**Six-axis collaborative robot arm with a press-tending tool**

**Who and why**
- Small press shops feed blanks by hand. They need an arm that works beside people without a fence.
- We sell through dealers, who install and repair on site. With hand tools they must change the arm cable from outside and a whole joint within two hours.

**Volume and cost**
- 600 arms a year.
- Made cost with tool, without cabinet: 4,500 euros at most.
- We have turning, milling, sheet-metal, coating and assembly shops. We buy castings, forgings, mouldings, electronics, pneumatics and drive parts.

**Work**
- Payload 3 kg at the tool face, tool included.
- Reach at least 530 mm from base axis to tool axis, with the tool face pointing down 150 mm above the table.
- Every joint reaches 160°/s.
- Base and tool axes turn at least 320° each way.
- Repeatability ±0.05 mm.
- Pick up blanks 16 to 23 mm wide, up to 0.2 kg. Set each down before the die and push it in: at least 85 mm, with 30 N.

**Fit**
- Arm and tool: 14 kg at most, for one person to lift.
- Foot within 145 mm, cable plug apart.
- Table: four M6 threads and two 5 mm pins on a 110 mm circle; the pins stand midway between threads.
- Tool face: ISO 9409-1-50-4-M6.
- Our cabinet gives two 48 V rails, one live through a stop, a stop line and a CAN bus. Typical power 150 W.
- The cell's valves give switched air at 5 bar, through two 6 mm and two 4 mm hoses.

**Environment and safety**
- Press hall, 5 to 40 °C, oil mist and splashes: IP54.
- ISO 10218-1 and ISO/TS 15066.
- The arm holds its load when power fails, and a trapped person can be freed without power.

---

**1. What the load asks of each axis**

The worst case is the arm stretched level with 3 kg at the tool face. The load then hangs 0.63 m from the shoulder axis and asks 3 × 9.81 × 0.63 = 19 N m. About 8.3 kg of arm beyond the shoulder, centred some 0.31 m out, adds 25 N m. That makes 44 N m at J2. The same sum gives about 24 N m at J3 and 7 N m at J4. These rest on estimated link masses.

**2. Links that reach without stretching**

The upper arm is 246 mm and the forearm 228 mm between axes. J6 lies 117.5 mm beyond J4, and 113 mm beside J1. With the tool face down at 150 mm, the arm reaches 591 mm. At the required 530 mm the elbow is still bent by about 59°, well away from the straight position where control is poor.

A wrist with three crossing axes would be easier to compute, but needs nested joints of its own. I choose an offset wrist: three like T-shaped joints in a row. One small housing then serves 1,800 times a year.

**3. Three sizes of one drive**

One size throughout would be simplest. But the large drive's bearing, gear and motor weigh 790 g against 346 g for the small one. Three large wrist drives would add 6.7 N m at J2, or 51 N m in all, before their heavier housings. The large drive is rated 52 N m. So J1 and J2 are large, J3 medium, and J4 to J6 small.

| | Large | Medium | Small |
|---|---|---|---|
| Static need, N m | 44 | 24 | 7 |
| Rated / peak, N m | 52 / 107 | 31 / 70 | 10 / 36 |
| Motor, N m | 0.75 | 0.5 | 0.25 |
| Speed, °/s | 180 | 180 | 220 |

A low-backlash planetary gear with 3 arcminutes of play moves the tool 0.55 mm at 0.63 m. That rules it out, so every joint has a 100 to 1 strain wave gear. At 70% efficiency the large motor gives 0.75 × 100 × 0.7 = 52 N m. At J2, 63 N m of the peak remains for acceleration. With about 3 kg m² that reaches full speed in 0.15 s. The windings make at most 35 V at full speed, under the 48 V supply.

The cost aim decides two things. I buy gear sets, frameless motors and bearings and put them in our own turned cases, instead of buying finished joint modules. And collisions are sensed from motor current, without six torque sensors.

**4. A brake that catches, then slips**

A spring lifts a plunger into a six-armed star wheel on the rotor when power fails. From rest, the rotor turns 60° at most before it is caught. That is 0.6° at the joint, or under 7 mm at the tool.

A rigid star would shock the gear, so it sits between two dry linings under a wave spring. For the large joint, 0.35 × 100 N × 2 faces × 14 mm × 100 = 98 N m. Linings of 0.3 to 0.45 friction give 84 to 126 N m, always above the 44 N m load. The medium and small joints slip at 56 and 28 N m. With the cap off, a finger on the plunger's button frees the joint.

**5. Wires through the axes, air outside**

A slip ring for up to eight lines costs money and room in every joint. Instead the bus runs up a tube on each axis, with a 10 mm bore in the large joints and 8.5 mm in the others. At J1, 176 mm of loose wires share the twist. At 4 mm radius a full turn lengthens a wire by only 1.8 mm. Split grommets grip the bus at each drive board, so its bends to the plugs stay at rest.

The four air hoses make a bundle of about 12 mm, which does not pass a 10 mm bore. They run outside, tied on each side of every axis, with a free length for each.

**6. Couplings that a dealer can reach**

Axial bolts between links would be buried behind the drives or need flanges outside the skin. Each coupling is therefore a spigot in a neck, held by 8, 10 or 12 radial M3 screws under a silicone band. One 3 mm spring pin clocks it. At the large coupling the peak torque puts 107 / 0.041 = 2.6 kN on the pin; one shear plane holds 3.2 kN. Slipping the brake by hand can put 126 / 0.7 = 180 N m through the coupling, or 4.4 kN, which the pin alone doesn't hold. The twelve ring screws must take the rest, and their share has to be worked out before release.

**7. Shells, and a seam that slants**

Housings, links, base and caps are A356-T6 gravity die castings. Milling T-pieces from solid wastes most of the block, and pressure dies are dear for 600 to 1,800 pieces a year. Link walls are 3.5 mm. At the upper arm's waist, 67 mm across, 107 N m makes only 10 MPa, so casting and stiffness set the wall.

On the small joints the seam slants by 20°. It passes above the branch on one side and falls to the brake plate's level on the other, which opens boards and brake to the hand. Sleeves round the cap screws set a 1 mm gap for 1.5 mm foam.

The foot is 129 mm across. It stands on its rim and on a pad round each bolt, reached through upright recesses.

**8. Gripper and pusher side by side**

One round adapter carries both, clear of a straight way to its four screws. The gripper's fingers close from 26 to 14 mm. Its 48 N, even taken as the sum of both fingers, holds 7 N by friction at 0.15; the blank weighs 2 N. The 10 mm cylinder has a 100 mm stroke and gives 39 N at 5 bar. Its hexagon rod keeps the pad level.

**Making**

- Castings: poured, heat treated, machined at seats and seams, painted.
- Gear cases, motor carriers, brake plates, tool flange: turned 6061-T6. Output flanges and seal nuts: 7075-T6.
- Rotor shafts: turned C45. Cable tubes: turned and ground 304.
- Star wheels and clutch discs: laser-cut spring steel. Floor plate, bus stay, bridges and gripper plate: laser-cut 5052.
- Bands and light ring: moulded. Gaskets: die cut from foam. Boards: FR4.
- Tool blocks: milled aluminium; steel fingers; a phenolic pad.

**Assembly and service**

1. Glue rotor and stator, fit bearings and seal, close the motor with the brake plate, then add wave generator, clutch, motor encoder ring and solenoid.
2. Join gear and motor; add encoder board, output encoder ring, tube bridge and drive board. Test the drive in its housing.
3. Build from the base upward. Where a bus section crosses an axis, lead its small plugs up the tube as the coupling closes, then fit the grommet in mid travel.
4. Close caps, lamp and floor, with the floor plate laid in a bead of sealant; plug in the arm cable; calibrate.
5. Bolt on the tool and tie the hoses.

For service, the arm cable unplugs outside. A joint comes off by its cap, hose ties, plugs, bands, ring screws and clocking pins. The pins sit 0.2 mm below the neck's surface, so drawing them may be slow. For J1 the arm must also leave the table and the floor plate come off, which then goes back in a fresh bead of sealant.

**Check against the brief**

- Payload 3 kg: drive ratings cover the static loads; bearing life and motor heat to be tested.
- Reach: met, 591 mm.
- Speed: met by rating, 180°/s at the slowest joints; to be tested under load.
- Turning: wires are laid for 360° each way, life to be tested. Missed for continuous work with air: near the ends the hoses bend tightly and twist more than they bear for long. Programs must keep to the middle. Four-way air swivels at J1 and J6 would cure it, at a size and price still to be worked out: does your press work need the full 320° with air? The output encoders read one turn, so the cabinet keeps the count, and has it confirmed if a joint was moved without power.
- Repeatability: to be tested. One step of the 19-bit encoder is 0.008 mm at 0.63 m.
- Blanks and push: width and stroke met, 14 to 26 mm and 100 mm. The 30 N is to be tested, since the cylinder's 39 N is before seal friction.
- Mass: met by estimate, 12.5 kg.
- Foot: met, 129 mm.
- Table and tool face: met, 110 mm circle and the ISO pattern.
- Cabinet and air: met, with both rails, stop line, CAN and four hoses connected. 150 W: to be tested.
- IP54 and 5 to 40 °C: to be tested. The floor plate has no gasket and, laid dry, would rely on the foot's seat on the table. So a bead of sealant closes the gap between plate and base, also round the plate's holes for its screws and the table's pins. The floor screws carry the earth past it.
- Safety standards: to be tested. Current sensing is coarser than torque sensors. At 180°/s and 0.63 m J2 alone moves the tool at 2.0 m/s, and J3 can add 0.38 × 3.14 = 1.2 m/s, so the controller caps the tool's speed beside people. The cap starts at 0.25 m/s, and measured contact forces then set it. It costs cycle time: at 0.25 m/s, half a metre takes 2 s.
- Load held: met by calculation from rest; a power cut at full speed is to be tested. Freeing a person: possible by calculation, the push at each joint to be measured. Without tools, helpers push the arm away until the brake's linings slip. Lifting it at J2 takes up to 126 / 0.7 + 44 = 224 N m with the gear's losses, or about 360 N at 0.63 m, so it may need two people. J5 has a lever of only 0.105 m and asks 36 / 0.7 / 0.105 = 490 N at the tool face, before the load. If that proves too much, the small joints need a softer wave spring: theirs holds at least 24 N m against 7. The plunger's button asks for less force, but needs three cap screws out first, and at J6 the lamp before them; the other hand must then hold the arm, 44 / 0.63 = 70 N at the tool. The gripper has no spring and holds a blank only while it has air: can your cell's valve keep its position when power fails?
- Dealer repair: cable met; joint time to be tested.
- 600 a year: the processes suit it. Cost: not costed; bought parts, castings and shop hours must be added up against the 4,500 euros before release.
- Tool: clearance under the fingertips is missed. The cylinder bracket, 66 mm high, hangs 17 mm below them, so it must pass beside die and feed rail. At 47 mm it would end 2 mm above them, but first J4's limits in a folded arm have to be worked out. The 66 mm bracket needs them too: turned back by about 116° from the pose drawn, J4 can bring it against the root of the upper arm. With the shorter one, the pusher's pad and rod would meet J2's housing at about 127°. The clip of the rear end switch, 142 mm from the tool axis, hangs 1.4 mm below the fingertips and must pass beside the feed rail too. Turned 20° further round the barrel it would end 2.7 mm above them; that isn't in the model yet, and the room for its lead has to be checked.

The model that follows doesn't have the shorter bracket, nor the air swivels, which wait for your answer. We release no arm until helpers have pushed every joint free without power and the speed cap is proven.

design.py (build123d, millimetres) builds the pieces and their assembly, and ends with product, the parts list, where each made piece names the folder of its shop programs. Its other words: bodies: what moves as one, the first standing still; joins: how the copies of a body hold; joints: a tree, each at 0 in the pose drawn; stops: copies that meet at the end of a range; couples: gears, screws, belts and cables; springs: their two ends; order: each copy with the way it comes from, and how far; show: about six seconds of the product at work; stands: false if it is held, hung or bolted down; mounted: what a wall, door or bench holds; yearly: how many are made in a year; spec: the ratings, loads, sizes and flows of such a product; drives: what moves each axis; tools: tool points with their payload; harnesses: wires and cables with their ends, holds and runs, cut to length. Part 1 of 4:

FILE: design.py
"""Six-axis collaborative arm for 3 kg, with a pneumatic tool for tending a press."""

import functools
import math
from collections import defaultdict
from dataclasses import dataclass
from typing import NamedTuple

from build123d import *


# ---------------------------------------------------------------- axes and pose
SHOULDER_HEIGHT = 151
UPPER_ARM_LENGTH = 246
FOREARM_LENGTH = 228
WRIST_OFFSET = 113  # J5 beside J1
FLANGE_DISTANCE = 105  # J5 to the tool face
SHOULDER_ANGLE = 30  # from upright
ELBOW_ANGLE = 105
BASE_ANGLE = 63  # where the arm cable leaves
TOOL_ANGLE = 16
HAND_ANGLE, FLANGE_ANGLE = -45, -200  # J5 and J6, from the middle of their travel, where the hoses are unwound
FULL_TRAVEL, PITCH_TRAVEL = 360, 175  # each way; within these the controller keeps a folded arm off itself and off the table
# The output encoders read one turn. The cabinet keeps the count of turns of J1, J5 and J6, and has it confirmed if a joint was moved without power.
RATIO = 100

# ---------------------------------------------------------------- sizes that all joints share
WALL = 3.5  # housings and links
CAP_WALL, RIB_ROOT = 3, 1.5
DRAFT = 1.5
LEAD = 0.4  # lead-in chamfers
PLAY, LINK_PLAY = 0.02, 0.05  # a side, on turned pilots and glued seats, and on the links' milled spigots
BRANCH_STEP, BRANCH_BLEND = 0.5, 3  # a branch is that much slimmer than its barrel, and runs into it with that radius
BAND_WIDTH, BAND_THICK, BAND_STRETCH = 10, 2.4, 0.9  # a band is moulded that much smaller than its seat
NECK_STEP, SOCKET_STEP, SPIGOT_STEP = 1.4, 5, 11  # neck, its bore and the spigot's bore, in from the skin
RUNNING_GAP, COLLAR, SPIGOT_LENGTH = 0.5, 1.5, 9
SCREW_RING = 6  # the radial screws, from the band's edge
FLANGE_FLOOR = 4
HUB_ROOT, ROOT_RELIEF = 3, 1.5  # the large output flange bears the whole arm: the radius at its hub, and the housing's chamfer over it
FRONT_WALL, PILOT_DEPTH, HEAD_DEPTH = 6, 3, 3.2
OUTER_RING_WIDTH, INNER_RING_FROM, INNER_RING_TO, INNER_PILOT = 10, 4, 17, 2  # crossed roller bearing
ROLLER = 2.4  # half the diagonal of a roller
HUB_SCREWS, CUP_BOSS, CUP_SCREW = 8, 4, 10  # the hub's threads leave 2 mm of steel or more under the inner raceway
CARRIER_WALL, CARRIER_FLOOR, CARRIER_FLANGE, STATOR_LEDGE = 2, 6, 9.5, 1.2
SLOTS, POLES, AIR_GAP = 18, 16, 0.6
SHAFT_FLAT = 0.5  # one clocks the wave generator, and two key the clutch discs
NUT_THREAD, NUT_PITCH, NUT_RELIEF, NUT_WALL, NUT_FLAT = 5, 1, 1.5, 3.5, 1  # at 8 N m the nut clamps the wave generator for 3 N m
CLIP_THICK, CLIP_GROOVE = 1, 1.1  # DIN 471
END_FLOAT, SKIRT_GAP = 0.15, 0.5  # before the front bearing, and between stator and brake plate
TUBE_STEP, TUBE_GAP = 0.5, 0.4  # the cable tube's shoulders, and its room in the rotor shaft
GROUND_FIT = 0.005  # a side, tight or free, on ground seats
STAR_THICK, STAR_ARMS, STAR_RIM = 1.5, 6, 1.5
# The star wheel slips between two dry linings on keyed discs: at a friction of 0.35, at 98, 56 and 28 N m at the joint. The loaded arm asks 44, 24 and 7.
CLUTCH_DISC, LINING, CUT_PLAY = 1, 0.5, 0.1
BACKING, BACKING_GAP = 0.5, 0.3  # the spring's seat, and its room over the rear bearing
WAVE_FREE, WAVE_FITTED, WAVE_TURNS, WAVES, WAVE_STRIP = 4.6, 2.2, 3, 3.5, 2.4  # 0.1 of wear takes 4% of the spring's force
STAR_LIFT, BRAKE_STROKE, BRAKE_PIN, PIN_BUSH = 3, 2.5, 3, (4.5, 6)
SOLENOID_FEET = [(3.5, -11), (3.5, 11)]
SOLENOID_FROM, SOLENOID_TO, SOLENOID_BUTTON = 5, 18, 28
LEAD_HOLE, LEAD_BUSH = 8, 5
CODE_RING, CODE_THICK, CODE_LIP, SET_SCREW = 30, 3.2, 0.5, (2, 6)
READ_GAP, SENSOR_R = 1.4, 11.24  # ring to board, which leaves 0.5 over the sensor, and the sensor's place for 32 pairs of 1.28 mm poles
RING_SETTING = 0.8  # each way: the output ring slides down onto a 0.5 feeler gauge on its sensor, and is locked there
BOARD = 1.6
LOW_PILLAR, BRIDGE_PILLAR, SHORT_PILLAR = 12, 6, 5
BRIDGE, BRIDGE_EAR, BRIDGE_LIP, BRIDGE_ARM, BRIDGE_WALL = 4, 2.5, 0.5, 7, 3  # carries the cable tube's bearing
CAP_ANGLES = (0, 120, 240)  # from the branch
PILLAR_ANGLES, PLATE_ANGLES = (20, 140, 260), (40, 100, 220, 295)
BRAKE_ANGLE, BUS_ANGLE, MOTOR_ANGLE, ENCODER_ANGLE, COIL_ANGLE, SET_SCREW_ANGLE = 180, 38, -27, 66, 218, 290
GROMMET_LIP, GROMMET_RIM = 1.2, 1.5  # a split grommet lines each drive board's hole and grips the bus on the axis, so that its bend to the plugs is at rest
BUS_BORES = {"Arm": 5, "Wrist": 3.5, "Tool": 2.5}  # of those grommets
TIE_SLOT, TIE_BRIDGE = (3.4, 1.6), 4  # in the tool board, for the tie that takes the twist off the bus plug
CAP_SCREW_INSET, CAP_SEAT, WASHER = 5.5, 6, 0.5  # a cap screw in from the skin, its washer's seat under the crest, and that washer
BOSS_R, BOSS_LENGTH, BOSS_GAP, BOSS_NOTCH = 3.7, 11, 0.3, 10  # bosses for the cap screws, which the drive passes on its way in
SLEEVE, SLEEVE_PLAY, SLEEVE_SUNK = (4.5, 6), 0.1, 2.5  # round each cap screw: it locates the cap on the housing and sets the gasket's squeeze
GASKET, GASKET_GAP = 1.5, 1  # foam, free and squeezed
PITCH = {2: 0.4, 2.5: 0.45, 3: 0.5, 4: 0.7, 5: 0.8, 6: 1}
CLEAR = {2.5: 2.9, 3: 3.4, 4: 4.5, 5: 5.5, 6: 6.6}


class Spindle(NamedTuple):
    """The standard parts on a rotor shaft."""
    name: str
    tube: float  # ends of the cable tube
    bore: float  # the bus plugs pass it one after another
    end: float  # seats of wave generator and star wheel
    groove: float
    bearing: str
    journal: float
    inner_ring: float
    outer_ring: float
    width: float
    seal: tuple  # outside, width
    lining: tuple  # bore, outside
    tube_seal: tuple  # outside, width
    tube_bearing: tuple  # name, outside, width


HEAVY = Spindle("Large", 12, 10, 17, 16.2, "6804", 20, 23.8, 32, 7, (28, 4), (24, 32), (19, 3), ("6701", 18, 4))
LIGHT = Spindle("Small", 10, 8.5, 15, 14.3, "6803", 17, 19.9, 26, 5, (23, 3), (20, 26), (17, 4), ("6700", 15, 4))


@dataclass(eq=False)
class Size:
    """One size of joint. Z runs from the housing's front face toward the cap, and the branch points along X."""
    name: str
    r: float  # skin
    out: float  # front face to the branch's axis
    branch: float  # joint's axis to the band on the branch
    cap: float  # branch's axis to the cap's crest
    seam: float  # branch's axis to the middle of the cap's seam
    slant: float  # of that seam
    crown: tuple  # cap: edge radius, radius of the crest, radius and depth of the dish
    ring_screws: int
    spindle: Spindle
    gear: int  # frame size of the strain wave set
    gear_od: float
    gear_pcd: float
    gear_screws: int
    spline_width: float
    cup_length: float
    cup: tuple  # boss, bolt circle, screw
    cup_dowel: tuple  # circle, diameter, length
    hub: tuple  # output bearing: rollers' circle, bolt circle, screw, its length
    bolts: tuple  # lengths of the gear screws and the two module screws
    stator: float
    stator_bore: float
    stack: float
    winding: float
    rotor_bore: float
    overhang: float  # of the magnets beyond the stack
    spring: tuple  # of the clutch: thickness of its strip, newtons
    cap_screws: tuple  # lengths
    plugs: tuple  # of the motor rail through the tube, the bus through the branch, the motor and the signals through the tube
    rated: float
    peak: float
    speed: float
    motor_torque: float
    motor_amps: float  # at rated torque; the windings make 35 V at most at full speed

    def __post_init__(self):
        self.gear_r = self.gear * 1.27  # pitch radius: the frame size is in tenths of an inch
        self.case_r = self.gear_od / 2 + CARRIER_WALL
        self.board_r = self.r - WALL - 1
        self.pillar_r = self.board_r - 3.5
        self.boss_r = self.r - CAP_SCREW_INSET
        self.brake_r = self.stator / 2 - 3.5
        self.lead_r = self.stator / 2 - 5
        self.hub_r = self.hub[0] / 2 - 0.25
        self.pilot_r = self.spindle.tube / 2 + 2.5
        self.spline_to = INNER_RING_TO + self.cup_length
        self.spline_from = self.spline_to - self.spline_width
        self.front_bearing = self.spline_to + 5.5
        self.rotor_from = self.front_bearing + self.spindle.width + 2
        self.stack_from = self.rotor_from + self.overhang
        self.stack_to = self.stack_from + self.stack
        self.plate_from = self.stack_to + self.winding + 1
        self.plate_to = self.plate_from + self.spindle.width + 1.5
        self.star = self.plate_to + STAR_LIFT
        self.spring_seat = self.plate_from + self.spindle.width + BACKING_GAP
        self.rear_clip = self.star + STAR_THICK + LINING + CLUTCH_DISC
        self.encoder_board = self.plate_to + LOW_PILLAR
        self.motor_ring = self.encoder_board - READ_GAP - CODE_THICK
        self.output_ring = self.encoder_board + BOARD + READ_GAP
        self.bridge = self.encoder_board + BOARD + BRIDGE_PILLAR
        self.tube_end = self.bridge + BRIDGE_LIP + self.spindle.tube_bearing[2] + LEAD
        self.drive_board = self.bridge + BRIDGE_EAR + SHORT_PILLAR
        self.top = self.out + self.cap


LARGE = Size("Large", r=46, out=70, branch=52, cap=60, seam=42, slant=8, crown=(6, 36, 32, 2), ring_screws=12, spindle=HEAVY,
             gear=20, gear_od=70, gear_pcd=62, gear_screws=12, spline_width=7.5, cup_length=29, cup=(33, 24, 5), cup_dowel=(28, 3, 8), hub=(48, 32, 5, 14), bolts=(50, 45),
             stator=70, stator_bore=50, stack=10, winding=4.5, rotor_bore=40, overhang=1, spring=(0.38, 100), cap_screws=(16, 25, 25), plugs=("Nano-Fit", "Nano-Fit", "MR30", "GH"),
             rated=52, peak=107, speed=180, motor_torque=0.75, motor_amps=5.5)
MEDIUM = Size("Medium", r=41, out=66, branch=46, cap=70, seam=29, slant=20, crown=(8, 30, 25, 3), ring_screws=10, spindle=LIGHT,
              gear=17, gear_od=60, gear_pcd=54, gear_screws=12, spline_width=6.5, cup_length=28, cup=(27, 20, 4), cup_dowel=(23, 2.5, 6), hub=(41, 27, 4, 14), bolts=(50, 45),
              stator=60, stator_bore=43, stack=10, winding=4.5, rotor_bore=33, overhang=2, spring=(0.3, 70), cap_screws=(30, 50, 50), plugs=("EH", "Nano-Fit", "MR30", "SH"),
              rated=31, peak=70, speed=180, motor_torque=0.5, motor_amps=4)
SMALL = Size("Small", r=36, out=63.5, branch=44, cap=58, seam=26, slant=20, crown=(6, 27, 22, 3), ring_screws=8, spindle=LIGHT,
             gear=14, gear_od=50, gear_pcd=44, gear_screws=8, spline_width=6, cup_length=24.5, cup=(23, 17, 3), cup_dowel=(19.5, 2, 6), hub=(32, 20, 3, 12), bolts=(45, 40),
             stator=50, stator_bore=35, stack=8, winding=4, rotor_bore=26, overhang=2, spring=(0.24, 35), cap_screws=(25, 40, 40), plugs=("EH", "PHD", "Micro-Fit", "SH"),
             rated=10, peak=36, speed=220, motor_torque=0.25, motor_amps=2.4)
SIZES = (LARGE, MEDIUM, SMALL)

# ---------------------------------------------------------------- base, links, lamp and tool flange
SHOULDER_OFFSET = LARGE.branch + BAND_WIDTH + LARGE.out
WRIST_PITCH = SMALL.branch + BAND_WIDTH + SMALL.out
BASE_R, BASE_LAND, BASE_WALL = 64.5, 15, 6
BASE_TOP = SHOULDER_HEIGHT - LARGE.out
BASE_PCD, BASE_RECESS, BASE_SEAT = 110, 11, 28  # four M6 bolts
BOLT_RIB, BOLT_PAD, PAD_ROOT, SCREW_RIB = 10, 7.5, 5.5, 6  # the base stands on its rim and on a pad round each bolt
BASE_DOWEL, BASE_DOWEL_DEPTH, BASE_DOWEL_ANGLES = 5, 8, (90, 270)  # H7, for a round and a diamond pin in the table
FLOOR_R, FLOOR_THICK, FLOOR_RECESS, FLOOR_ANGLES = 61, 3, 3.5, (81, 180, 279)
FLOOR_PLAY = 0.3
INLET_HEIGHT, INLET_SEAT, INLET_POCKET = 19, 57, 28  # for the arm cable's socket
INLET_THREAD, INLET_FLANGE, INLET_TAIL, INLET_PLUG = (20, 1, 11), (25, 5), 26, (16, 16, 36)  # push-pull size 2K; the plug: across, in and out of the socket
STAY, STAY_PILLAR, STAY_R, STAY_ANGLES = (50, 18, 1.5), 60, 20.5, (90, 270)  # holds the bus low on J1's axis, so that 176 mm of it share the twist
EARTH_AT = (22, 24)
UPPER_ARM_SKIN = UPPER_ARM_LENGTH - LARGE.branch - MEDIUM.branch - 2 * BAND_WIDTH
WAIST_R, WAIST_AT = 33.5, 80
ELBOW_OFFSET = SHOULDER_OFFSET - MEDIUM.out + WRIST_PITCH - WRIST_OFFSET  # J3's front face to the forearm's axis
ELBOW_BEND = 50
ELBOW_RADII = (40.5, 40, 39, 37.5, 36, 35, 34)  # at even steps round the bend
FOREARM_END = FOREARM_LENGTH - SMALL.branch - BAND_WIDTH
FOREARM_RADII = (33, 32.5, 32.5, 33, 34, 35, 35.5)  # at even steps from the bend to the wrist
DECK, DECK_THICK = SMALL.out + 62, 4.5
LAMP_R, LAMP_HIGH, LAMP_WALL = 35, 7.5, 2
COVER_R, COVER_THICK, COVER_SCREW_R = 25, 3, 19
LAMP_GASKET, LAMP_GAP = 2, 1.35  # foam, free and squeezed
COVER_SEAL, COVER_SEAL_SEAT = (3, 1), (5.3, 0.8)  # O-ring round a cover screw, and its recess
LAMP_LEAD_AT = (-14, 0)
GATE_POCKET = (8, 1)  # under the cover, for the vestige of the light ring's gate
TOOL_FACE = SMALL.out - FLANGE_DISTANCE
TOOL_SPIGOT, TOOL_RECESS, TOOL_PCD, TOOL_STEP = 63, 31.5, 50, 6  # ISO 9409-1-50-4-M6
TOOL_FLOOR, TOOL_PILLAR_R, TOOL_PILLAR_ANGLES, TOOL_BOARD_R, TOOL_TIE = -29.5, 22, (30, 110, 250), 28, (8, 180)
PORT_HEIGHT, PORT_SEAT, SOCKET_ANGLE, BUTTON_ANGLES = -17.5, 35, 0, (135, 225)

# ---------------------------------------------------------------- tool; Z points up from the tool face
ADAPTER_THICK, ADAPTER_R = 12, 33
DIAMOND_PIN, DIAMOND_LAND = (6, 6, 5), 1.8  # across, shank, head; it clocks the adapter and leaves the centring to the pilot
GRIPPER_PLATE, PLATE_WING, PLATE_ROOT = 4, (-68, -35, -16), (-18, 11)  # wing: its end, front and back; the root lies under the adapter
PLATE_SCREWS = [(-24, -6), (-24, 6)]
GRIPPER_AT, GRIPPER = (-22, -38), (48, 28, 19)  # gripper and pusher leave a straight way to the adapter's four screws
GRIPPER_PORTS = [(4, -6), (14, 4)]  # in its top, beside the riser
RISER_X, RISER, RISER_SCREWS = -31.5, (15, 28, 14), (-8, 8)
JAW, JAW_AT, JAW_STROKE = (18, 12, 1), 16, 6
JAW_STEM, JAW_HEAD = (12, 3), (16, 3)  # of its T
FINGER, FINGER_TIP, FINGER_AHEAD, FINGER_SCREWS = (20, 6, 3), (6.5, 11), 2.5, (-3, 3)  # the tips close from 26 to 14
VALVE_AT, VALVE, VALVE_SCREWS = (-56.5, -24), (20, 16, 10), [(-7, -5), (7, -5)]  # two throttles for the gripper, one on the other under the wing
VALVE_PORTS, VALVE_SOCKET = (-4.5, 4.5), 8  # inlet and outlet, at the back
PUSHER_Y, PUSHER_Z, PUSHER_STROKE, PUSHER_OUT = 0, -49, 100, 50
BRACKET_X, BRACKET, BRACKET_SCREWS = 11, (14, 35, 66), (10, 13)  # its tongue hangs beside the feed rail and the die
BRACKET_TONGUE, BRACKET_FOOT = 5.5, 12
BORE, BARREL, END_CAP, NOSE = 10, 11.3, (15, 14), 12  # ISO 6432
ROD, ROD_SHOULDER, ROD_THREAD = 4, 16, 12  # ISO 6432
PISTON, ROD_FLATS = 24, 4.2  # the hexagon rod keeps the pad level
SWITCH, SWITCH_BAND = (4, 4, 22), 4
PAD, PAD_THREAD = (17, 28, 24), 8  # high, wide, long: it sweeps the top of the die, while the fingers hang before it
HOSE, THIN_HOSE, HOSE_BUNDLE, TIE = 6, 4, 12.2, (1, 3.6)  # two thick hoses for the pusher and two thin ones for the gripper
UNION = (10.5, 30)


# ---------------------------------------------------------------- sketches and holes
def polar(r, angle, z=0):
    return Vector(r * math.cos(math.radians(angle)), r * math.sin(math.radians(angle)), z)


def spaced(count, first=0):
    return [first + k * 360 / count for k in range(count)]


def taper(length):
    return length * math.tan(math.radians(DRAFT))


def broken(corners):
    """A closed outline as (x, y, radius of the arc that ends there). A corner's third size is its chamfer or, if negative, its fillet."""
    points = []
    for before, here, after in zip([corners[-1], *corners], corners, [*corners[1:], corners[0]]):
        if len(here) == 2:
            points.append((*here, 0))
            continue
        at, size = Vector(here[:2]), here[2]
        back, on = (Vector(before[:2]) - at).normalized(), (Vector(after[:2]) - at).normalized()
        leg = size if size > 0 else -size / math.tan(math.radians(back.get_angle(on) / 2))
        start, end = at + back * leg, at + on * leg
        points += [(start.X, start.Y, 0), (end.X, end.Y, math.copysign(size, back.cross(on).Z) if size < 0 else 0)]
    return points


def section(corners, plane=Plane.XZ):
    """The sketch of a closed outline; for a round piece its corners are (radius, height)."""
    points = broken(corners)
    with BuildSketch(plane) as sketch:
        with BuildLine():
            for start, end in zip([points[-1], *points], points):
                if end[2]:
                    RadiusArc(start[:2], end[:2], end[2])
                else:
                    Line(start[:2], end[:2])
        make_face()
    return sketch.sketch


def annulus(bore, outside, low, high):
    return [(bore / 2, low), (outside / 2, low), (outside / 2, high), (bore / 2, high)]


class Holes(NamedTuple):
    """Like holes. Each spot is a mouth and the way in. Kinds: drill, flat (a counterbore), ream, tap."""
    spots: list
    d: float
    depth: float
    kind: str = "drill"
    blind: bool = False
    sink: float = 0
    fine: float = 0

    @property
    def pitch(self):
        return self.fine or PITCH[self.d]

    @property
    def pilot(self):
        """Diameter and depth of the drilled hole."""
        d = {"tap": lambda: self.d - self.pitch, "ream": lambda: self.d - 0.2}.get(self.kind, lambda: self.d)()
        return round(d, 2), self.depth + 1.6 * self.blind


UP, DOWN = Vector(0, 0, 1), Vector(0, 0, -1)
FOOT, HEAD = (Align.CENTER, Align.CENTER, Align.MIN), (Align.CENTER, Align.CENTER, Align.MAX)


def circle_of(r, angles, z, way):
    return [(polar(r, angle, z), way) for angle in angles]


def radial(r, angles, z, plane=Plane.XY):
    mouths = [plane.from_local_coords(polar(r, angle, z)) for angle in angles]
    return [(mouth, (plane.from_local_coords((0, 0, z)) - mouth).normalized()) for mouth in mouths]


def drill(patterns):
    """Cuts the holes into the part that is being built."""
    for holes in patterns:
        with Locations(*[Plane(mouth, z_dir=way) for mouth, way in holes.spots]):
            Cylinder(holes.d / 2, holes.depth, align=FOOT, mode=Mode.SUBTRACT)
            if holes.blind:
                Cylinder(holes.pilot[0] / 2, holes.pilot[1], align=FOOT, mode=Mode.SUBTRACT)
            if holes.sink:
                Cone(holes.sink / 2, 0, holes.sink / 2, align=FOOT, mode=Mode.SUBTRACT)


def threads(patterns):
    return [{"male": False, "d": h.d, "pitch": h.pitch, "from": list(mouth), "to": list(mouth + way * h.depth)}
            for h in patterns if h.kind == "tap" for mouth, way in h.spots]


def male_thread(d, pitch, start, end):
    return {"male": True, "d": d, "pitch": pitch, "from": [0, 0, start], "to": [0, 0, end]}


# ---------------------------------------------------------------- couplings: a spigot in a neck, a ring of radial screws, a band over them
def spigot_outline(s, play=PLAY):
    """Collar and spigot, from the band's edge at Z = 0 down."""
    fit, end = s.r - SOCKET_STEP - play, -COLLAR - SPIGOT_LENGTH
    return [(s.r - SPIGOT_STEP, end, LEAD), (fit, end, 2 * LEAD), (fit, -COLLAR), (s.r - NECK_STEP, -COLLAR)]


def neck_outline(s):
    """From the root of the neck over its end to the mouth of its bore."""
    return [(s.r - NECK_STEP, -BAND_WIDTH), (s.r - NECK_STEP, -COLLAR), (s.r - SOCKET_STEP, -COLLAR, LEAD)]


def ring_angles(s):
    return spaced(s.ring_screws, 180 / s.ring_screws)


def neck_holes(s, plane=Plane.XY):
    r, depth = s.r - NECK_STEP, SOCKET_STEP - NECK_STEP + 0.2
    return [Holes(radial(r, ring_angles(s), -SCREW_RING, plane), 3.2, depth, sink=7.1), Holes(radial(r, [0], -SCREW_RING, plane), 3, depth)]


def spigot_holes(s, plane=Plane.XY):
    r, depth = s.r - SOCKET_STEP, SPIGOT_STEP - SOCKET_STEP + 0.2
    return [Holes(radial(r, ring_angles(s), -SCREW_RING, plane), 3, depth, "tap"), Holes(radial(r, [0], -SCREW_RING, plane), 3, depth)]


def band(s):
    inside = s.r - NECK_STEP - BAND_STRETCH
    with BuildPart() as part:
        revolve(section([(inside, -BAND_WIDTH), (inside + BAND_THICK, -BAND_WIDTH, LEAD), (inside + BAND_THICK, -0.1, LEAD), (inside, -0.1)]), Axis.Z)
    return part.part


# ---------------------------------------------------------------- housings and caps
def branch_plane(s):
    return Plane((s.branch + BAND_WIDTH, 0, s.out), x_dir=(0, 0, 1), z_dir=(1, 0, 0))


def seam_plane(s, lift=0):
    turn = math.radians(s.slant)
    return Plane((0, 0, s.out + s.seam), x_dir=(math.cos(turn), 0, math.sin(turn)), z_dir=(-math.sin(turn), 0, math.cos(turn))).offset(lift)


def seam_rise(s):
    return s.r * math.tan(math.radians(s.slant))


def revolve_on(plane, corners, mode=Mode.ADD):
    """Revolves an outline about the Z axis of that plane."""
    revolve(section(corners, Plane(plane.origin, x_dir=plane.x_dir, z_dir=-plane.y_dir)), Axis(plane.origin, plane.z_dir), mode=mode)


def gear_angles(s):
    return spaced(s.gear_screws)


def module_angles(s):
    return spaced(2, 180 / s.gear_screws)


def housing_holes(s):
    """The gear screws, and two holes in which the heads of the module screws clock the drive."""
    screws = circle_of(s.gear_pcd / 2, gear_angles(s), 0, UP)
    return [Holes(screws, 6, HEAD_DEPTH, "flat"), Holes(screws, CLEAR[3], FRONT_WALL), Holes(circle_of(s.gear_pcd / 2, module_angles(s), 0, UP), 5.7, FRONT_WALL)]


def sleeve_seats(s):
    """Where the three sleeves stand in the housing's bosses."""
    spots = [polar(s.boss_r, angle) for angle in CAP_ANGLES]
    return [at + UP * round(s.out + s.seam + seam_rise(s) * at.X / s.r - SLEEVE_SUNK, 1) for at in spots]


def boss_holes(s):
    """The sleeves' seats, and the threads under them."""
    sleeve, deep = SLEEVE[0] + SLEEVE_PLAY, SLEEVE_SUNK + 5
    return ([Holes([(seat + UP * deep, DOWN)], sleeve, deep, "flat") for seat in sleeve_seats(s)],
            [Holes([(seat, DOWN) for seat in sleeve_seats(s)], 3, BOSS_LENGTH - SLEEVE_SUNK, "tap")])


def tee(s, low, high, reach):
    """The barrel between two heights, and the branch to that reach beyond the band's edge, with the blend between them."""
    with BuildPart() as part:
        with Locations((0, 0, low)):
            Cylinder(s.r, high - low, align=FOOT, rotation=(0, 0, 180))
        revolve_on(branch_plane(s), annulus(0, 2 * (s.r - BRANCH_STEP), -s.branch - BAND_WIDTH, reach))
        fillet(part.edges().filter_by(GeomType.BSPLINE), BRANCH_BLEND)
    return part.part


def cap_bosses(s):
    with BuildPart() as part, Locations(*[seat + UP * (SLEEVE_SUNK - BOSS_LENGTH) for seat in sleeve_seats(s)]):
        Cylinder(BOSS_R, BOSS_LENGTH + 6, align=FOOT)
    return part.part


def housing(s):
    skin, high, root = s.r - BRANCH_STEP, s.top + 5, -s.branch - BAND_WIDTH
    ledge, socket = FRONT_WALL + PILOT_DEPTH, -COLLAR - SPIGOT_LENGTH - 1
    mouth = [(s.hub_r + 1 + ROOT_RELIEF, 0), (s.hub_r + 1, ROOT_RELIEF)] if s is LARGE else [(s.hub_r + 1, 0)]
    with BuildPart() as part:
        add(tee(s, 0, high, -BAND_WIDTH))
        revolve_on(branch_plane(s), [(0, -BAND_WIDTH), *neck_outline(s)[:2], (0, -COLLAR)])
        revolve_on(Plane.XY.rotated((0, 0, 180)), [(0, 0), *mouth, (s.hub_r + 1, FRONT_WALL), (s.gear_od / 2, FRONT_WALL), (s.gear_od / 2, ledge),
                                                   (s.r - WALL, ledge, -3), (s.r - WALL, high), (0, high)], Mode.SUBTRACT)
        revolve_on(branch_plane(s), [(0, root), (skin - WALL, root), (skin - WALL, socket - 2), (s.r - SOCKET_STEP, socket), (s.r - SOCKET_STEP, -COLLAR - LEAD),
                                     (s.r - SOCKET_STEP + LEAD, -COLLAR), (0, -COLLAR)], Mode.SUBTRACT)
        add(cap_bosses(s))
        with Locations((0, 0, s.out)):
            Cylinder(s.case_r + BOSS_GAP, s.cap, align=FOOT, rotation=(0, 0, 180), mode=Mode.SUBTRACT)
        split(bisect_by=seam_plane(s), keep=Keep.BOTTOM)
        drill(housing_holes(s) + sum(boss_holes(s), []) + neck_holes(s, branch_plane(s)))
    return part.part


def cap_holes(s, top):
    """From the crown and from the seam; each screw's hole is drilled from both ends."""
    floor = s.top - CAP_SEAT
    above, below = [Holes(circle_of(s.boss_r, CAP_ANGLES, top, DOWN), 6, top - floor, "flat")], []
    for seat in sleeve_seats(s):
        half = (floor - seat.Z - SLEEVE[1]) / 2 + 0.5
        above.append(Holes([(Vector(seat.X, seat.Y, floor), DOWN)], CLEAR[3], half))
        below.append(Holes([(seat + UP * SLEEVE[1], UP)], CLEAR[3], half))
    return above, [Holes([(seat, UP)], SLEEVE[0] + SLEEVE_PLAY, SLEEVE[1], "flat") for seat in sleeve_seats(s)] + below


def cap_shell(s, top, outside, inside, stock):
    """A drafted skirt under that crown, with a rib for each screw, cut off at the slanted seam."""
    low = s.out + s.seam - seam_rise(s) - 3
    with BuildPart() as room:
        revolve(section([(0, low), (s.r - CAP_WALL, low), (s.r - CAP_WALL - taper(inside[0][0] - low), *inside[0]), *inside[1:]], Plane.YZ), Axis.Z)
        for seat, angle in zip(sleeve_seats(s), CAP_ANGLES):
            with BuildSketch(Plane((seat.X, seat.Y, low - 1), x_dir=polar(1, angle), z_dir=UP)), Locations((CAP_SCREW_INSET / 2, 0)):
                SlotCenterToCenter(CAP_SCREW_INSET, 2 * (BOSS_R - taper(seat.Z - low)))
            extrude(amount=top - low + 1, taper=-DRAFT, mode=Mode.SUBTRACT)
            fillet(room.edges(Select.NEW).filter_by(lambda edge: edge.bounding_box().max.Z > low + 1), RIB_ROOT)
    with BuildPart() as part:
        revolve(section([(0, low), (s.r, low), (s.r - taper(top - low), top, *outside[0]), *outside[1:]], Plane.YZ), Axis.Z)
        add(room.part, mode=Mode.SUBTRACT)
        split(bisect_by=seam_plane(s, GASKET_GAP - stock), keep=Keep.TOP)
    return part.part


def cap_casting(s, stock=0):
    edge, crest, dish_r, dish = s.crown
    outside = [(-edge,), (crest, s.top, -3), (dish_r, s.top - dish, -3), (0, s.top - dish)]
    inside = [(s.top - CAP_WALL, CAP_WALL - edge), (crest + 1, s.top - CAP_WALL, -2), (dish_r + 1, s.top - dish - CAP_WALL), (0, s.top - dish - CAP_WALL)]
    return cap_shell(s, s.top, outside, inside, stock)


def cap(s):
    with BuildPart() as part:
        add(cap_casting(s))
        drill(sum(cap_holes(s, s.top), []))
    return part.part


def gasket_radii(s):
    """Half axes of the outer and the inner ellipse."""
    return [(r / math.cos(math.radians(s.slant)), r) for r in (s.r - 0.3, s.r - CAP_WALL)]


def cap_gasket(s):
    outer, inner = gasket_radii(s)
    with BuildPart() as part:
        with BuildSketch():
            Ellipse(*outer)
            Ellipse(*inner, mode=Mode.SUBTRACT)
        extrude(amount=GASKET)
    return part.part


# ---------------------------------------------------------------- the lamp on the last housing
def lamp_cap_casting(stock=0):
    return cap_shell(SMALL, DECK, [(), (0, DECK)], [(DECK - DECK_THICK, -2), (0, DECK - DECK_THICK)], stock)


def lamp_cap_holes():
    above, below = cap_holes(SMALL, DECK)
    return [*above, Holes(circle_of(COVER_SCREW_R, CAP_ANGLES, DECK, DOWN), 3, DECK_THICK, "tap"), Holes([(Vector(*LAMP_LEAD_AT, DECK), DOWN)], 14, DECK_THICK)], below


def make_lamp_cap():
    with BuildPart() as part:
        add(lamp_cap_casting())
        drill(sum(lamp_cap_holes(), []))
    return part.part


def light_ring_outline(inset):
    return [(0, LAMP_GAP), (LAMP_R - inset, LAMP_GAP), (LAMP_R - inset - taper(LAMP_HIGH), LAMP_HIGH - inset, inset - 4), (0, LAMP_HIGH - inset)]


def cover_seal_seats():
    return [Holes(circle_of(COVER_SCREW_R, CAP_ANGLES, LAMP_HIGH, DOWN), *COVER_SEAL_SEAT)]


def make_light_ring():
    """A diffuser; its three bosses press the lamp board on its washers, and its rim squeezes the gasket."""
    foot = WASHER + BOARD
    with BuildPart() as part:
        revolve(section(light_ring_outline(0)), Axis.Z)
        revolve(section(light_ring_outline(LAMP_WALL)), Axis.Z, mode=Mode.SUBTRACT)
        with Locations((0, 0, foot)), PolarLocations(COVER_SCREW_R, len(CAP_ANGLES)):
            Cone(3.3, 3.4, LAMP_HIGH - foot - 1, align=FOOT)
            Cone(1.8, 1.7, LAMP_HIGH - foot, align=FOOT, mode=Mode.SUBTRACT)
        drill(cover_seal_seats())
    return part.part


LAMP_GASKET_RADII = (LAMP_R - 0.2, LAMP_R - LAMP_WALL - 1.3)


def make_lamp_gasket():
    with BuildPart() as part:
        Cylinder(LAMP_GASKET_RADII[0], LAMP_GASKET, align=FOOT)
        Hole(LAMP_GASKET_RADII[1])
    return part.part


def end_cover_outline():
    return [(0, 0), (COVER_R, 0), (COVER_R, COVER_THICK, -2), (0, COVER_THICK)]


def end_cover_holes():
    return [Holes(circle_of(COVER_SCREW_R, CAP_ANGLES, COVER_THICK, DOWN), CLEAR[3], COVER_THICK, sink=6.7)]


def gate_pocket():
    return [Holes([(Vector(), UP)], *GATE_POCKET, "flat")]


def make_end_cover():
    with BuildPart() as part:
        revolve(section(end_cover_outline()), Axis.Z)
        drill(end_cover_holes() + gate_pocket())
    return part.part


# ---------------------------------------------------------------- base
BOLT_ANGLES = spaced(4, 45)
BASE_SHOULDER = BASE_TOP - BAND_WIDTH


def base_skin():
    return [(BASE_R, 0), (BASE_R - taper(BASE_LAND), BASE_LAND, -6), (LARGE.r - BRANCH_STEP, BASE_SHOULDER)]


def base_room():
    """The hollow under the neck: a cone, less the ribs that take the bolts, the dowels, the floor screws and the socket."""
    top = BASE_SHOULDER - 2
    with BuildPart() as room:
        revolve(section([(0, -5), (BASE_R - BASE_WALL, -5), (BASE_R - BASE_WALL - 1, BASE_LAND), (LARGE.r - SOCKET_STEP - 1.5, top), (0, top)]), Axis.Z)
        for angles, at, r in ((BOLT_ANGLES, BASE_PCD / 2, BOLT_RIB), (FLOOR_ANGLES + BASE_DOWEL_ANGLES, BASE_PCD / 2 + 1, SCREW_RIB), ([0], BASE_R - 2, 15)):
            with Locations(*[polar(at, angle, -6) for angle in angles]):
                Cone(r, r + taper(top), top + 8, align=FOOT, mode=Mode.SUBTRACT)
    return room.part


def base_holes():
    """From above, from below and from the side."""
    bolts = circle_of(BASE_PCD / 2, BOLT_ANGLES, BASE_SHOULDER - 8, DOWN)
    return ([Holes(bolts, BASE_RECESS, BASE_SHOULDER - 8 - BASE_SEAT, "flat")],
            [Holes(circle_of(BASE_PCD / 2, BOLT_ANGLES, 0, UP), CLEAR[6], BASE_SEAT),
             Holes(circle_of(BASE_PCD / 2, BASE_DOWEL_ANGLES, FLOOR_RECESS, UP), BASE_DOWEL, BASE_DOWEL_DEPTH, "ream", blind=True),
             Holes(circle_of(BASE_PCD / 2, FLOOR_ANGLES, FLOOR_RECESS, UP), 3, 7, "tap", blind=True)],
            [Holes(radial(BASE_R + 1, [0], INLET_HEIGHT), INLET_POCKET, BASE_R + 1 - INLET_SEAT, "flat"),
             Holes(radial(INLET_SEAT, [0], INLET_HEIGHT), INLET_THREAD[0], INLET_THREAD[2], "tap", fine=INLET_THREAD[1])])


def floor_outline(play=0):
    """The recess in the foot, which goes round the bolts' pads; with play, the plate in it."""
    with BuildSketch() as sketch:
        Circle(FLOOR_R - play)
        with PolarLocations(BASE_PCD / 2, len(BOLT_ANGLES), BOLT_ANGLES[0]):
            Circle(BOLT_PAD + play, mode=Mode.SUBTRACT)
        fillet(sketch.vertices().filter_by(lambda corner: abs(corner.Y) > 1), PAD_ROOT - play)
    return sketch.sketch


def make_base():
    neck = [(r, z + BASE_TOP, *rest) for r, z, *rest in neck_outline(LARGE)]
    with BuildPart() as part:
        revolve(section([(0, 0), *base_skin(), *neck, (LARGE.r - SOCKET_STEP, BASE_SHOULDER - 9), (0, BASE_SHOULDER - 9)], Plane.YZ), Axis.Z)
        add(base_room(), mode=Mode.SUBTRACT)
        extrude(floor_outline(), FLOOR_RECESS, mode=Mode.SUBTRACT)
        drill(sum(base_holes(), []) + neck_holes(LARGE, Plane.XY.offset(BASE_TOP)))
    return part.part


def floor_plate_holes():
    """Cut with the outline, for the table's dowels; and drilled."""
    return ([Holes(circle_of(BASE_PCD / 2, BASE_DOWEL_ANGLES, 0, UP), BASE_DOWEL + 1, FLOOR_THICK)],
            [Holes(circle_of(BASE_PCD / 2, FLOOR_ANGLES, 0, UP), CLEAR[3], FLOOR_THICK, sink=6.9), Holes([(Vector(*EARTH_AT, 0), UP)], 3, FLOOR_THICK, "tap")])


def make_floor_plate():
    with BuildPart() as part:
        extrude(floor_outline(FLOOR_PLAY), FLOOR_THICK)
        drill(sum(floor_plate_holes(), []))
    return part.part


def stay_outline():
    return block_outline(STAY[1], STAY[0], 4)


def stay_holes():
    return [Holes([(Vector(), UP)], HEAVY.bore, STAY[2]), Holes(circle_of(STAY_R, STAY_ANGLES, 0, UP), CLEAR[3], STAY[2])]


def make_bus_stay():
    with BuildPart() as part:
        extrude(section(stay_outline(), Plane.XY), STAY[2])
        drill(stay_holes())
    return part.part


# ---------------------------------------------------------------- upper arm and forearm
UPPER_ARM_ENDS = ((LARGE, Plane.XY), (MEDIUM, Plane((0, 0, UPPER_ARM_SKIN), x_dir=(1, 0, 0), z_dir=(0, 0, -1))))


def waisted_tube():
    """The sketch of the upper arm's wall between its bands: arcs that meet at the waist."""
    low, high = LARGE.r - BRANCH_STEP, MEDIUM.r - BRANCH_STEP
    with BuildSketch(Plane.XZ) as sketch:
        with BuildLine():
            for s, skin, z, way in ((LARGE, low, 0, -1), (MEDIUM, high, UPPER_ARM_SKIN, 1)):
                inside = (s.r - SPIGOT_STEP, z)
                TangentArc((WAIST_R, WAIST_AT), (skin, z), tangent=(0, way))
                Line((skin, z), inside)
                swell = (skin - WALL - 5, z - way * 16) if s is LARGE else (skin - WALL - 4, z - way * 12)
                Line(inside, swell)
                TangentArc((WAIST_R - WALL, WAIST_AT), swell, tangent=(0, way))
        make_face()
    return sketch.sketch


def link_spigot(s):
    return [*spigot_outline(s, LINK_PLAY), (s.r - NECK_STEP, 0), (s.r - SPIGOT_STEP, 0)]


def make_upper_arm():
    with BuildPart() as part:
        revolve(waisted_tube(), Axis.Z)
        for s, plane in UPPER_ARM_ENDS:
            revolve_on(plane, link_spigot(s))
            drill(spigot_holes(s, plane))
    return part.part


WRIST_END = Plane((FOREARM_END, 0, -ELBOW_OFFSET), x_dir=(0, 0, -1), z_dir=(-1, 0, 0))


@functools.cache
def forearm_body(wall=0):
    """A loft through circles from J3's band, round the elbow, to J4's band; with a wall, the room inside."""
    turns = [math.radians(90 * k / (len(ELBOW_RADII) - 1)) for k in range(len(ELBOW_RADII))]
    step = (FOREARM_END - ELBOW_BEND) / len(FOREARM_RADII)
    rows = [((0, 0, -BAND_WIDTH), (0, 0, -1), MEDIUM.r - BRANCH_STEP)]
    rows += [((ELBOW_BEND * (1 - math.cos(t)), 0, ELBOW_BEND * (1 - math.sin(t)) - ELBOW_OFFSET), (math.sin(t), 0, -math.cos(t)), r) for t, r in zip(turns, ELBOW_RADII)]
    rows += [((ELBOW_BEND + step * (k + 1), 0, -ELBOW_OFFSET), (1, 0, 0), r) for k, r in enumerate(FOREARM_RADII)]
    radii = [r - wall for _, _, r in rows]
    if wall:  # the wall thickens toward both couplings
        radii[0], radii[-1] = MEDIUM.r - SOCKET_STEP + 0.5, SMALL.r - SPIGOT_STEP + 1
    with BuildPart() as body:
        for (centre, way, _), r in zip(rows, radii):
            with BuildSketch(Plane(centre, x_dir=(0, 1, 0), z_dir=way)):
                Circle(r)
        loft()
    return body.part


def make_forearm():
    with BuildPart() as part:
        add(forearm_body())
        add(forearm_body(WALL), mode=Mode.SUBTRACT)
        revolve(section([*neck_outline(MEDIUM), (MEDIUM.r - SOCKET_STEP, -BAND_WIDTH)]), Axis.Z)
        revolve_on(WRIST_END, link_spigot(SMALL))
        drill(neck_holes(MEDIUM) + spigot_holes(SMALL, WRIST_END))
    return part.part


# ---------------------------------------------------------------- tool flange
def tool_flange_outline():
    s, step = SMALL, TOOL_FACE + TOOL_STEP
    return [(0, step), (TOOL_RECESS / 2, step), (TOOL_RECESS / 2, TOOL_FACE, LEAD), (TOOL_SPIGOT / 2, TOOL_FACE, LEAD), (TOOL_SPIGOT / 2, step),
            (s.r, step, 1.5), (s.r, -BAND_WIDTH, 1.1), *neck_outline(s), (s.r - SOCKET_STEP, TOOL_FLOOR), (0, TOOL_FLOOR)]


def tool_flange_holes():
    """In the tool face, in the floor, and in the side for the socket and the two buttons."""
    side = []
    for angle, thread in ((SOCKET_ANGLE, 10), *((angle, 8) for angle in BUTTON_ANGLES)):
        side += [Holes(radial(SMALL.r, [angle], PORT_HEIGHT), 13.5, SMALL.r - PORT_SEAT, "flat"), Holes(radial(PORT_SEAT, [angle], PORT_HEIGHT), thread, 4.5, "tap", fine=0.75)]
    return ([Holes(circle_of(TOOL_PCD / 2, BOLT_ANGLES, TOOL_FACE, UP), 6, 8, "tap", blind=True), Holes(circle_of(TOOL_PCD / 2, [0], TOOL_FACE, UP), 6, 7, "ream", blind=True)],
            [Holes(circle_of(TOOL_PILLAR_R, TOOL_PILLAR_ANGLES, TOOL_FLOOR, DOWN), 3, 7, "tap", blind=True)], side)


def make_tool_flange():
    with BuildPart() as part:
        revolve(section(tool_flange_outline(), Plane.YZ), Axis.Z)
        drill(sum(tool_flange_holes(), []) + neck_holes(SMALL))
    return part.part


# ---------------------------------------------------------------- the made pieces of a drive
def round_piece(outline, holes=()):
    with BuildPart() as part:
        revolve(section(outline), Axis.Z)
        drill(holes)
    return part.part


CUP_ANGLES, HUB_ANGLES, DOWEL_ANGLES = spaced(HUB_SCREWS), spaced(HUB_SCREWS, 180 / HUB_SCREWS), spaced(2, 180 / HUB_SCREWS)


def output_flange_outline(s):
    bore, pilot = s.spindle.tube / 2, INNER_RING_FROM + INNER_PILOT - 0.2
    root = [-HUB_ROOT] * (s is LARGE)
    return [(bore, -FLANGE_FLOOR, LEAD), (s.r - SPIGOT_STEP, -FLANGE_FLOOR, -1), *spigot_outline(s), (s.r - NECK_STEP, -RUNNING_GAP),
            (s.hub_r, -RUNNING_GAP, *root), (s.hub_r, INNER_RING_FROM), (s.pilot_r - PLAY, INNER_RING_FROM), (s.pilot_r - PLAY, pilot, LEAD), (bore, pilot)]


def output_flange_holes(s):
    """The large flange also takes the pillars of the bus stay."""
    thick = INNER_RING_FROM + FLANGE_FLOOR
    stay = [Holes(circle_of(STAY_R, STAY_ANGLES, INNER_RING_FROM, DOWN), 3, thick, "tap")] * (s is LARGE)
    return [Holes(circle_of(s.hub[1] / 2, HUB_ANGLES, INNER_RING_FROM, DOWN), CLEAR[s.hub[2]], thick), *stay]


def output_flange(s):
    return round_piece(output_flange_outline(s), output_flange_holes(s) + spigot_holes(s))


def spline_pilot(s):
    """Gear case and motor carrier each centre on half of the circular spline's width."""
    return s.spline_width / 2 - 0.25


def gear_case_outline(s):
    """Walls the grease room. The faces of bearing, case, circular spline and carrier are closed with a film of flange sealant."""
    seat, bore, low, high = s.gear_od / 2, s.gear_r + 1.2, FRONT_WALL + OUTER_RING_WIDTH, s.spline_from
    return [(bore, low), (seat, low), (seat, low - PILOT_DEPTH, LEAD), (s.case_r, low - PILOT_DEPTH, LEAD),
            (s.case_r, high + spline_pilot(s), LEAD), (seat, high + spline_pilot(s), LEAD), (seat, high), (bore, high)]


def bolt_holes(s, low, high):
    return [Holes(circle_of(s.gear_pcd / 2, gear_angles(s) + module_angles(s), low, UP), CLEAR[3], high - low)]


def gear_case_holes(s):
    return bolt_holes(s, FRONT_WALL + OUTER_RING_WIDTH, s.spline_from)


def gear_case(s):
    return round_piece(gear_case_outline(s), gear_case_holes(s))


def carrier_outline(s):
    k, front, seat = s.spindle, s.spline_to, s.stator / 2 + PLAY
    hub, lip, flange = s.front_bearing + k.width, front - spline_pilot(s), s.plate_from - CARRIER_FLANGE
    return [(k.seal[0] / 2, front + 1, LEAD), (s.gear_r + 1, front + 1), (s.gear_r + 1, front), (s.gear_od / 2, front), (s.gear_od / 2, lip, LEAD),
            (s.case_r, lip, LEAD), (s.case_r, flange, -1), (s.board_r, flange, LEAD), (s.board_r, s.plate_from, LEAD), (seat, s.plate_from, LEAD),
            (seat, s.stack_from), (seat - STATOR_LEDGE, s.stack_from), (seat - STATOR_LEDGE, hub), (k.outer_ring / 2, hub, LEAD),
            (k.outer_ring / 2, s.front_bearing - END_FLOAT), (k.seal[0] / 2, s.front_bearing - END_FLOAT)]


def winding_groove(s):
    """Bore, outside, floor and mouth of the room for the end windings."""
    return s.spindle.outer_ring + 5, s.stator - 2 * STATOR_LEDGE, s.spline_to + CARRIER_FLOOR, s.front_bearing + s.spindle.width


def carrier_holes(s):
    """From the gear's side and from the brake's side."""
    return ([Holes(circle_of(s.gear_pcd / 2, gear_angles(s) + module_angles(s), s.spline_to, UP), 3, CARRIER_FLOOR, "tap")],
            [Holes(circle_of(s.pillar_r, PLATE_ANGLES, s.plate_from, DOWN), 3, 6.5, "tap", blind=True)])


def boss_notches(s, top, depth):
    return [Holes(circle_of(s.board_r, CAP_ANGLES, top, DOWN), BOSS_NOTCH, depth, "flat")]


def carrier_notches(s):
    return boss_notches(s, s.plate_from, CARRIER_FLANGE + 1.5)


def motor_carrier(s):
    with BuildPart() as part:
        revolve(section(carrier_outline(s)), Axis.Z)
        bore, outside, floor, mouth = winding_groove(s)
        revolve(section(annulus(bore, outside + 2 * PLAY, floor, mouth)), Axis.Z, mode=Mode.SUBTRACT)
        drill(sum(carrier_holes(s), carrier_notches(s)))
    return part.part

def brake_plate_outline(s):
    """It holds the rear bearing, which locates the rotor, and its skirt centres it in the stator's seat."""
    k, skirt, hem = s.spindle, s.stator / 2, s.stack_to + SKIRT_GAP
    lip, seat = s.plate_from + k.width, k.outer_ring / 2 + PLAY
    return [(seat, s.plate_from, LEAD), (skirt - STATOR_LEDGE, s.plate_from), (skirt - STATOR_LEDGE, hem), (skirt, hem, LEAD),
            (skirt, s.plate_from), (s.board_r, s.plate_from, LEAD), (s.board_r, s.plate_to, LEAD), (k.seal[0] / 2, s.plate_to), (k.seal[0] / 2, lip), (seat, lip)]


def solenoid_plane(s):
    return Plane(polar(s.brake_r, BRAKE_ANGLE, s.plate_to), x_dir=polar(1, BRAKE_ANGLE), z_dir=UP)


def brake_plate_holes(s):
    thick = s.plate_to - s.plate_from
    return [Holes(circle_of(s.pillar_r, PLATE_ANGLES, s.plate_to, DOWN), CLEAR[3], thick),
            Holes(circle_of(s.pillar_r, PILLAR_ANGLES, s.plate_to, DOWN), 3, thick, "tap"),
            Holes([(solenoid_plane(s).from_local_coords(foot), DOWN) for foot in SOLENOID_FEET], 2.5, thick, "tap"),
            Holes(circle_of(s.brake_r, [BRAKE_ANGLE], s.plate_to, DOWN), PIN_BUSH[0], thick, "ream", sink=PIN_BUSH[0] + 2 * LEAD),
            Holes(circle_of(s.lead_r + 4, [MOTOR_ANGLE], s.plate_to, DOWN), LEAD_HOLE, s.plate_to - s.stack_to, "flat")]


def brake_plate_notches(s):
    return boss_notches(s, s.plate_to, s.plate_to - s.plate_from + 0.5)


def brake_plate(s):
    return round_piece(brake_plate_outline(s), brake_plate_holes(s) + brake_plate_notches(s))


def rotor_shaft_outline(s):
    k = s.spindle
    bore, end, journal, drum = k.tube / 2 + TUBE_STEP + TUBE_GAP, k.end / 2 - 0.01, k.journal / 2 + GROUND_FIT, s.rotor_bore / 2 - PLAY
    shoulder, front, back = k.journal / 2 + 1.3, s.spline_from - NUT_THREAD, s.motor_ring + CODE_THICK - CODE_LIP
    bearing, magnets = s.front_bearing + k.width, s.stack_to + s.overhang
    return [(bore, front), (end, front, 0.6), (end, s.spline_to), (journal, s.spline_to, LEAD), (journal, bearing), (shoulder, bearing), (shoulder, bearing + 1),
            (drum + 1.2, bearing + 1), (drum + 1.2, s.rotor_from), (drum, s.rotor_from), (drum, magnets, LEAD), (shoulder, magnets), (shoulder, s.plate_from),
            (journal, s.plate_from), (journal, s.spring_seat, 0.3), (end, s.spring_seat), (end, back, 0.3), (bore, back)]


def shaft_grooves(s):
    """Place, width and floor of the thread's relief and of the circlip's groove."""
    return (s.spline_from - NUT_RELIEF / 2, NUT_RELIEF, s.spindle.end - 1.3 * NUT_PITCH), (s.rear_clip + CLIP_THICK - CLIP_GROOVE, CLIP_GROOVE, s.spindle.groove)


def clutch_flats(s):
    """Where the two flats begin; they run out at the shaft's rear end."""
    return s.spring_seat + BACKING + 1


def rotor_shaft(s):
    k = s.spindle
    with BuildPart() as part:
        revolve(section(rotor_shaft_outline(s), Plane.YZ), Axis.Z)
        for z, width, floor in shaft_grooves(s):
            revolve(section(annulus(floor, k.end + 1, z, z + width), Plane.YZ), Axis.Z, mode=Mode.SUBTRACT)
        with Locations((k.end / 2 - SHAFT_FLAT, 0, s.spline_to)):
            Box(5, k.end, s.spline_width + NUT_THREAD, align=(Align.MIN, Align.CENTER, Align.MAX), mode=Mode.SUBTRACT)
        with Locations((0, 0, clutch_flats(s))), PolarLocations(k.end / 2 - SHAFT_FLAT, 2):
            Box(5, k.end, LOW_PILLAR, align=(Align.MIN, Align.CENTER, Align.MIN), mode=Mode.SUBTRACT)
    return part.part


NUT_SEAL_SEAT = NUT_THREAD + 0.5


def seal_nut_outline(k):
    """It clamps the wave generator with its face at Z = 0, and holds the seal that shuts the grease out of the hollow shaft."""
    bore, r, seat, end = (k.end - NUT_PITCH) / 2, k.end / 2 + NUT_WALL, k.tube_seal[0] / 2, -NUT_SEAL_SEAT - k.tube_seal[1]
    return [(seat, end, 0.3), (r, end, LEAD), (r, 0, LEAD), (bore, 0, 0.6), (bore, -NUT_SEAL_SEAT), (seat, -NUT_SEAL_SEAT)]


def seal_nut_holes(k):
    return [Holes([(Vector(), DOWN)], k.end, NUT_SEAL_SEAT, "tap", fine=NUT_PITCH)]


def seal_nut(k):
    with BuildPart() as part:
        revolve(section(seal_nut_outline(k), Plane.YZ), Axis.Z)
        drill(seal_nut_holes(k))
        Box(k.end + 2 * (NUT_WALL - NUT_FLAT), 2 * k.end, 2 * k.end, mode=Mode.INTERSECT)  # spanner flats
    return part.part


def cable_tube_seats(s):
    """Radius, start and end: pressed into the output bearing; the cup's pilot and the seal's track; under the encoder ring and the rear bearing."""
    r, step = s.spindle.tube / 2, s.output_ring - RING_SETTING
    return (r + 2 * GROUND_FIT, INNER_RING_FROM + INNER_PILOT, INNER_RING_TO), (r + TUBE_STEP - GROUND_FIT, INNER_RING_TO, step), (r - GROUND_FIT, step, s.tube_end)


def cable_tube_outline(s, stock=0):
    bore = s.spindle.bore / 2
    (front, start, low), (body, _, high), (rear, _, end) = ((r + stock, *span) for r, *span in cable_tube_seats(s))
    return [(bore, start), (front, start, 0.3), (front, low), (body, low), (body, high, 0.2), (rear, high), (rear, end, 0.3), (bore, end)]


def cable_tube(s):
    return round_piece(cable_tube_outline(s))


def bridge_outline(s):
    half = BRIDGE_ARM / 2
    root, tip = s.spindle.tube_bearing[1] + 2 * BRIDGE_WALL - 6, s.pillar_r + half
    arm = ((root, -half, -6), (tip, -half, -3), (tip, half, -3), (root, half, -6))
    return [(*tuple(polar(x, angle) + polar(y, angle + 90))[:2], corner) for angle in PILLAR_ANGLES for x, y, corner in arm]


def bridge_holes(s):
    """The bearing's seat, and the ears, whose holes let the bridge find its place on the tube before the pillars clamp it."""
    middle, ears, seat = [(UP * BRIDGE, DOWN)], circle_of(s.pillar_r, PILLAR_ANGLES, BRIDGE, DOWN), s.spindle.tube_bearing[1]
    return ([Holes(middle, seat - 1.5, BRIDGE), Holes(middle, seat + PLAY, BRIDGE - BRIDGE_LIP, "flat")],
            [Holes(ears, CLEAR[3], BRIDGE), Holes(ears, 10, BRIDGE - BRIDGE_EAR, "flat")])


def tube_bridge(s):
    with BuildPart() as part:
        extrude(section(bridge_outline(s), Plane.XY), BRIDGE)
        drill(sum(bridge_holes(s), []))
    return part.part


def star_outline(s):
    tip, root = s.brake_r - BRAKE_PIN / 2 - 0.7, s.spindle.lining[1] / 2 + STAR_RIM
    arm = ((root, -3, -1.5), (tip, -1.5, -0.5), (tip, 1.5, -0.5), (root, 3, -1.5))
    return [(*tuple(polar(x, angle) + polar(y, angle + 90))[:2], corner) for angle in spaced(STAR_ARMS, 180 / STAR_ARMS) for x, y, corner in arm]


def star_wheel(s):
    with BuildPart() as part:
        extrude(section(star_outline(s), Plane.XY), STAR_THICK)
        Hole(s.spindle.end / 2 + CUT_PLAY)
    return part.part


def keyed_bore(k):
    """Its radius, and the distance of its two flats from the axis."""
    return k.end / 2 + CUT_PLAY, k.end / 2 - SHAFT_FLAT + CUT_PLAY


def clutch_disc(k):
    r, flat = keyed_bore(k)
    with BuildPart() as part:
        Cylinder(k.lining[1] / 2, CLUTCH_DISC, align=FOOT)
        with BuildSketch():
            Circle(r)
            Rectangle(2 * flat, 3 * r, mode=Mode.INTERSECT)
        extrude(amount=CLUTCH_DISC, mode=Mode.SUBTRACT)
    return part.part


def rim_notches(s):
    """Angle, width and inset of the ways for the wires and for the cap's bosses. At J3 the bus plug comes up through its notch."""
    return [(BUS_ANGLE, 12 if s is MEDIUM else 9, 4.5), (MOTOR_ANGLE, 9, 4.5), (COIL_ANGLE, 7, 4.5), *((angle, 2 * BOSS_R + 2.2, s.board_r - s.boss_r) for angle in CAP_ANGLES)]


def tie_slots(r, angle):
    with BuildSketch() as sketch, Locations(*[polar(r, angle) + polar(side * (TIE_BRIDGE + TIE_SLOT[1]) / 2, angle + 90) for side in (-1, 1)]):
        SlotOverall(*TIE_SLOT, rotation=angle)
    return sketch.sketch


BUS_NETS = {1: "+48V_CTL", 2: "GND", 3: "CANH", 4: "CANL", 5: "+48V", 6: "+48V", 7: "GND", 8: "RUN"}  # by the pins of the plug in the branch


class Socket(NamedTuple):
    family: str
    nets: list
    mouth: Vector  # its middle
    facing: float

    @property
    def pegs(self):
        """Diameter, and place behind and beside the mouth: Molex 43650 and 105314."""
        beside = 1.25 * (len(self.nets) / 2 - 1)
        return {"Micro-Fit": [(3, 4.6, 0)], "Nano-Fit": [(1.7, 3.2, -beside), (1.7, 3.2, beside)]}.get(self.family, [])


def drive_board_sockets(s):
    """J4 is underneath. The bus from the tube has J6 for its signals, and J1 or, from the elbow on, the like J1 and J7 for the motor rail."""
    power, bus, motor, signal = s.plugs
    rail, side, phases, signals = {LARGE: ([(0, 25)], 15, (15, -17), (20, 58, 225)), MEDIUM: ([(-5.5, 21), (3.2, 21)], 15, (11, -16), (24, 59, 249)),
                                   SMALL: ([(-5.5, 21), (3.2, 21)], 10, (10, -13), (24, 59, 249))}[s]
    first, *second = [Socket(power, sorted(["+48V", "GND"] * (2 // len(rail))), Vector(at), -90) for at in rail]
    sockets = [first, Socket(bus, list(BUS_NETS.values()), polar(s.board_r - 4.5, BUS_ANGLE) - polar(side, 60), 60), Socket(motor, list("UVW"), Vector(phases), 0),
               Socket("SH", ["+5V", "GND", "MA", "SLO"], polar(s.board_r - 10, ENCODER_ANGLE), ENCODER_ANGLE),
               Socket("GH", ["+12V_RUN", "BRAKE"], polar(s.board_r - 4.5, COIL_ANGLE) + polar(8, COIL_ANGLE - 105), COIL_ANGLE + 70),
               Socket(signal, [BUS_NETS[pin] for pin in (1, 2, 3, 4, 8)], polar(*signals[:2]), signals[2]), *second]
    return {f"J{k + 1}": socket for k, socket in enumerate(sockets)}
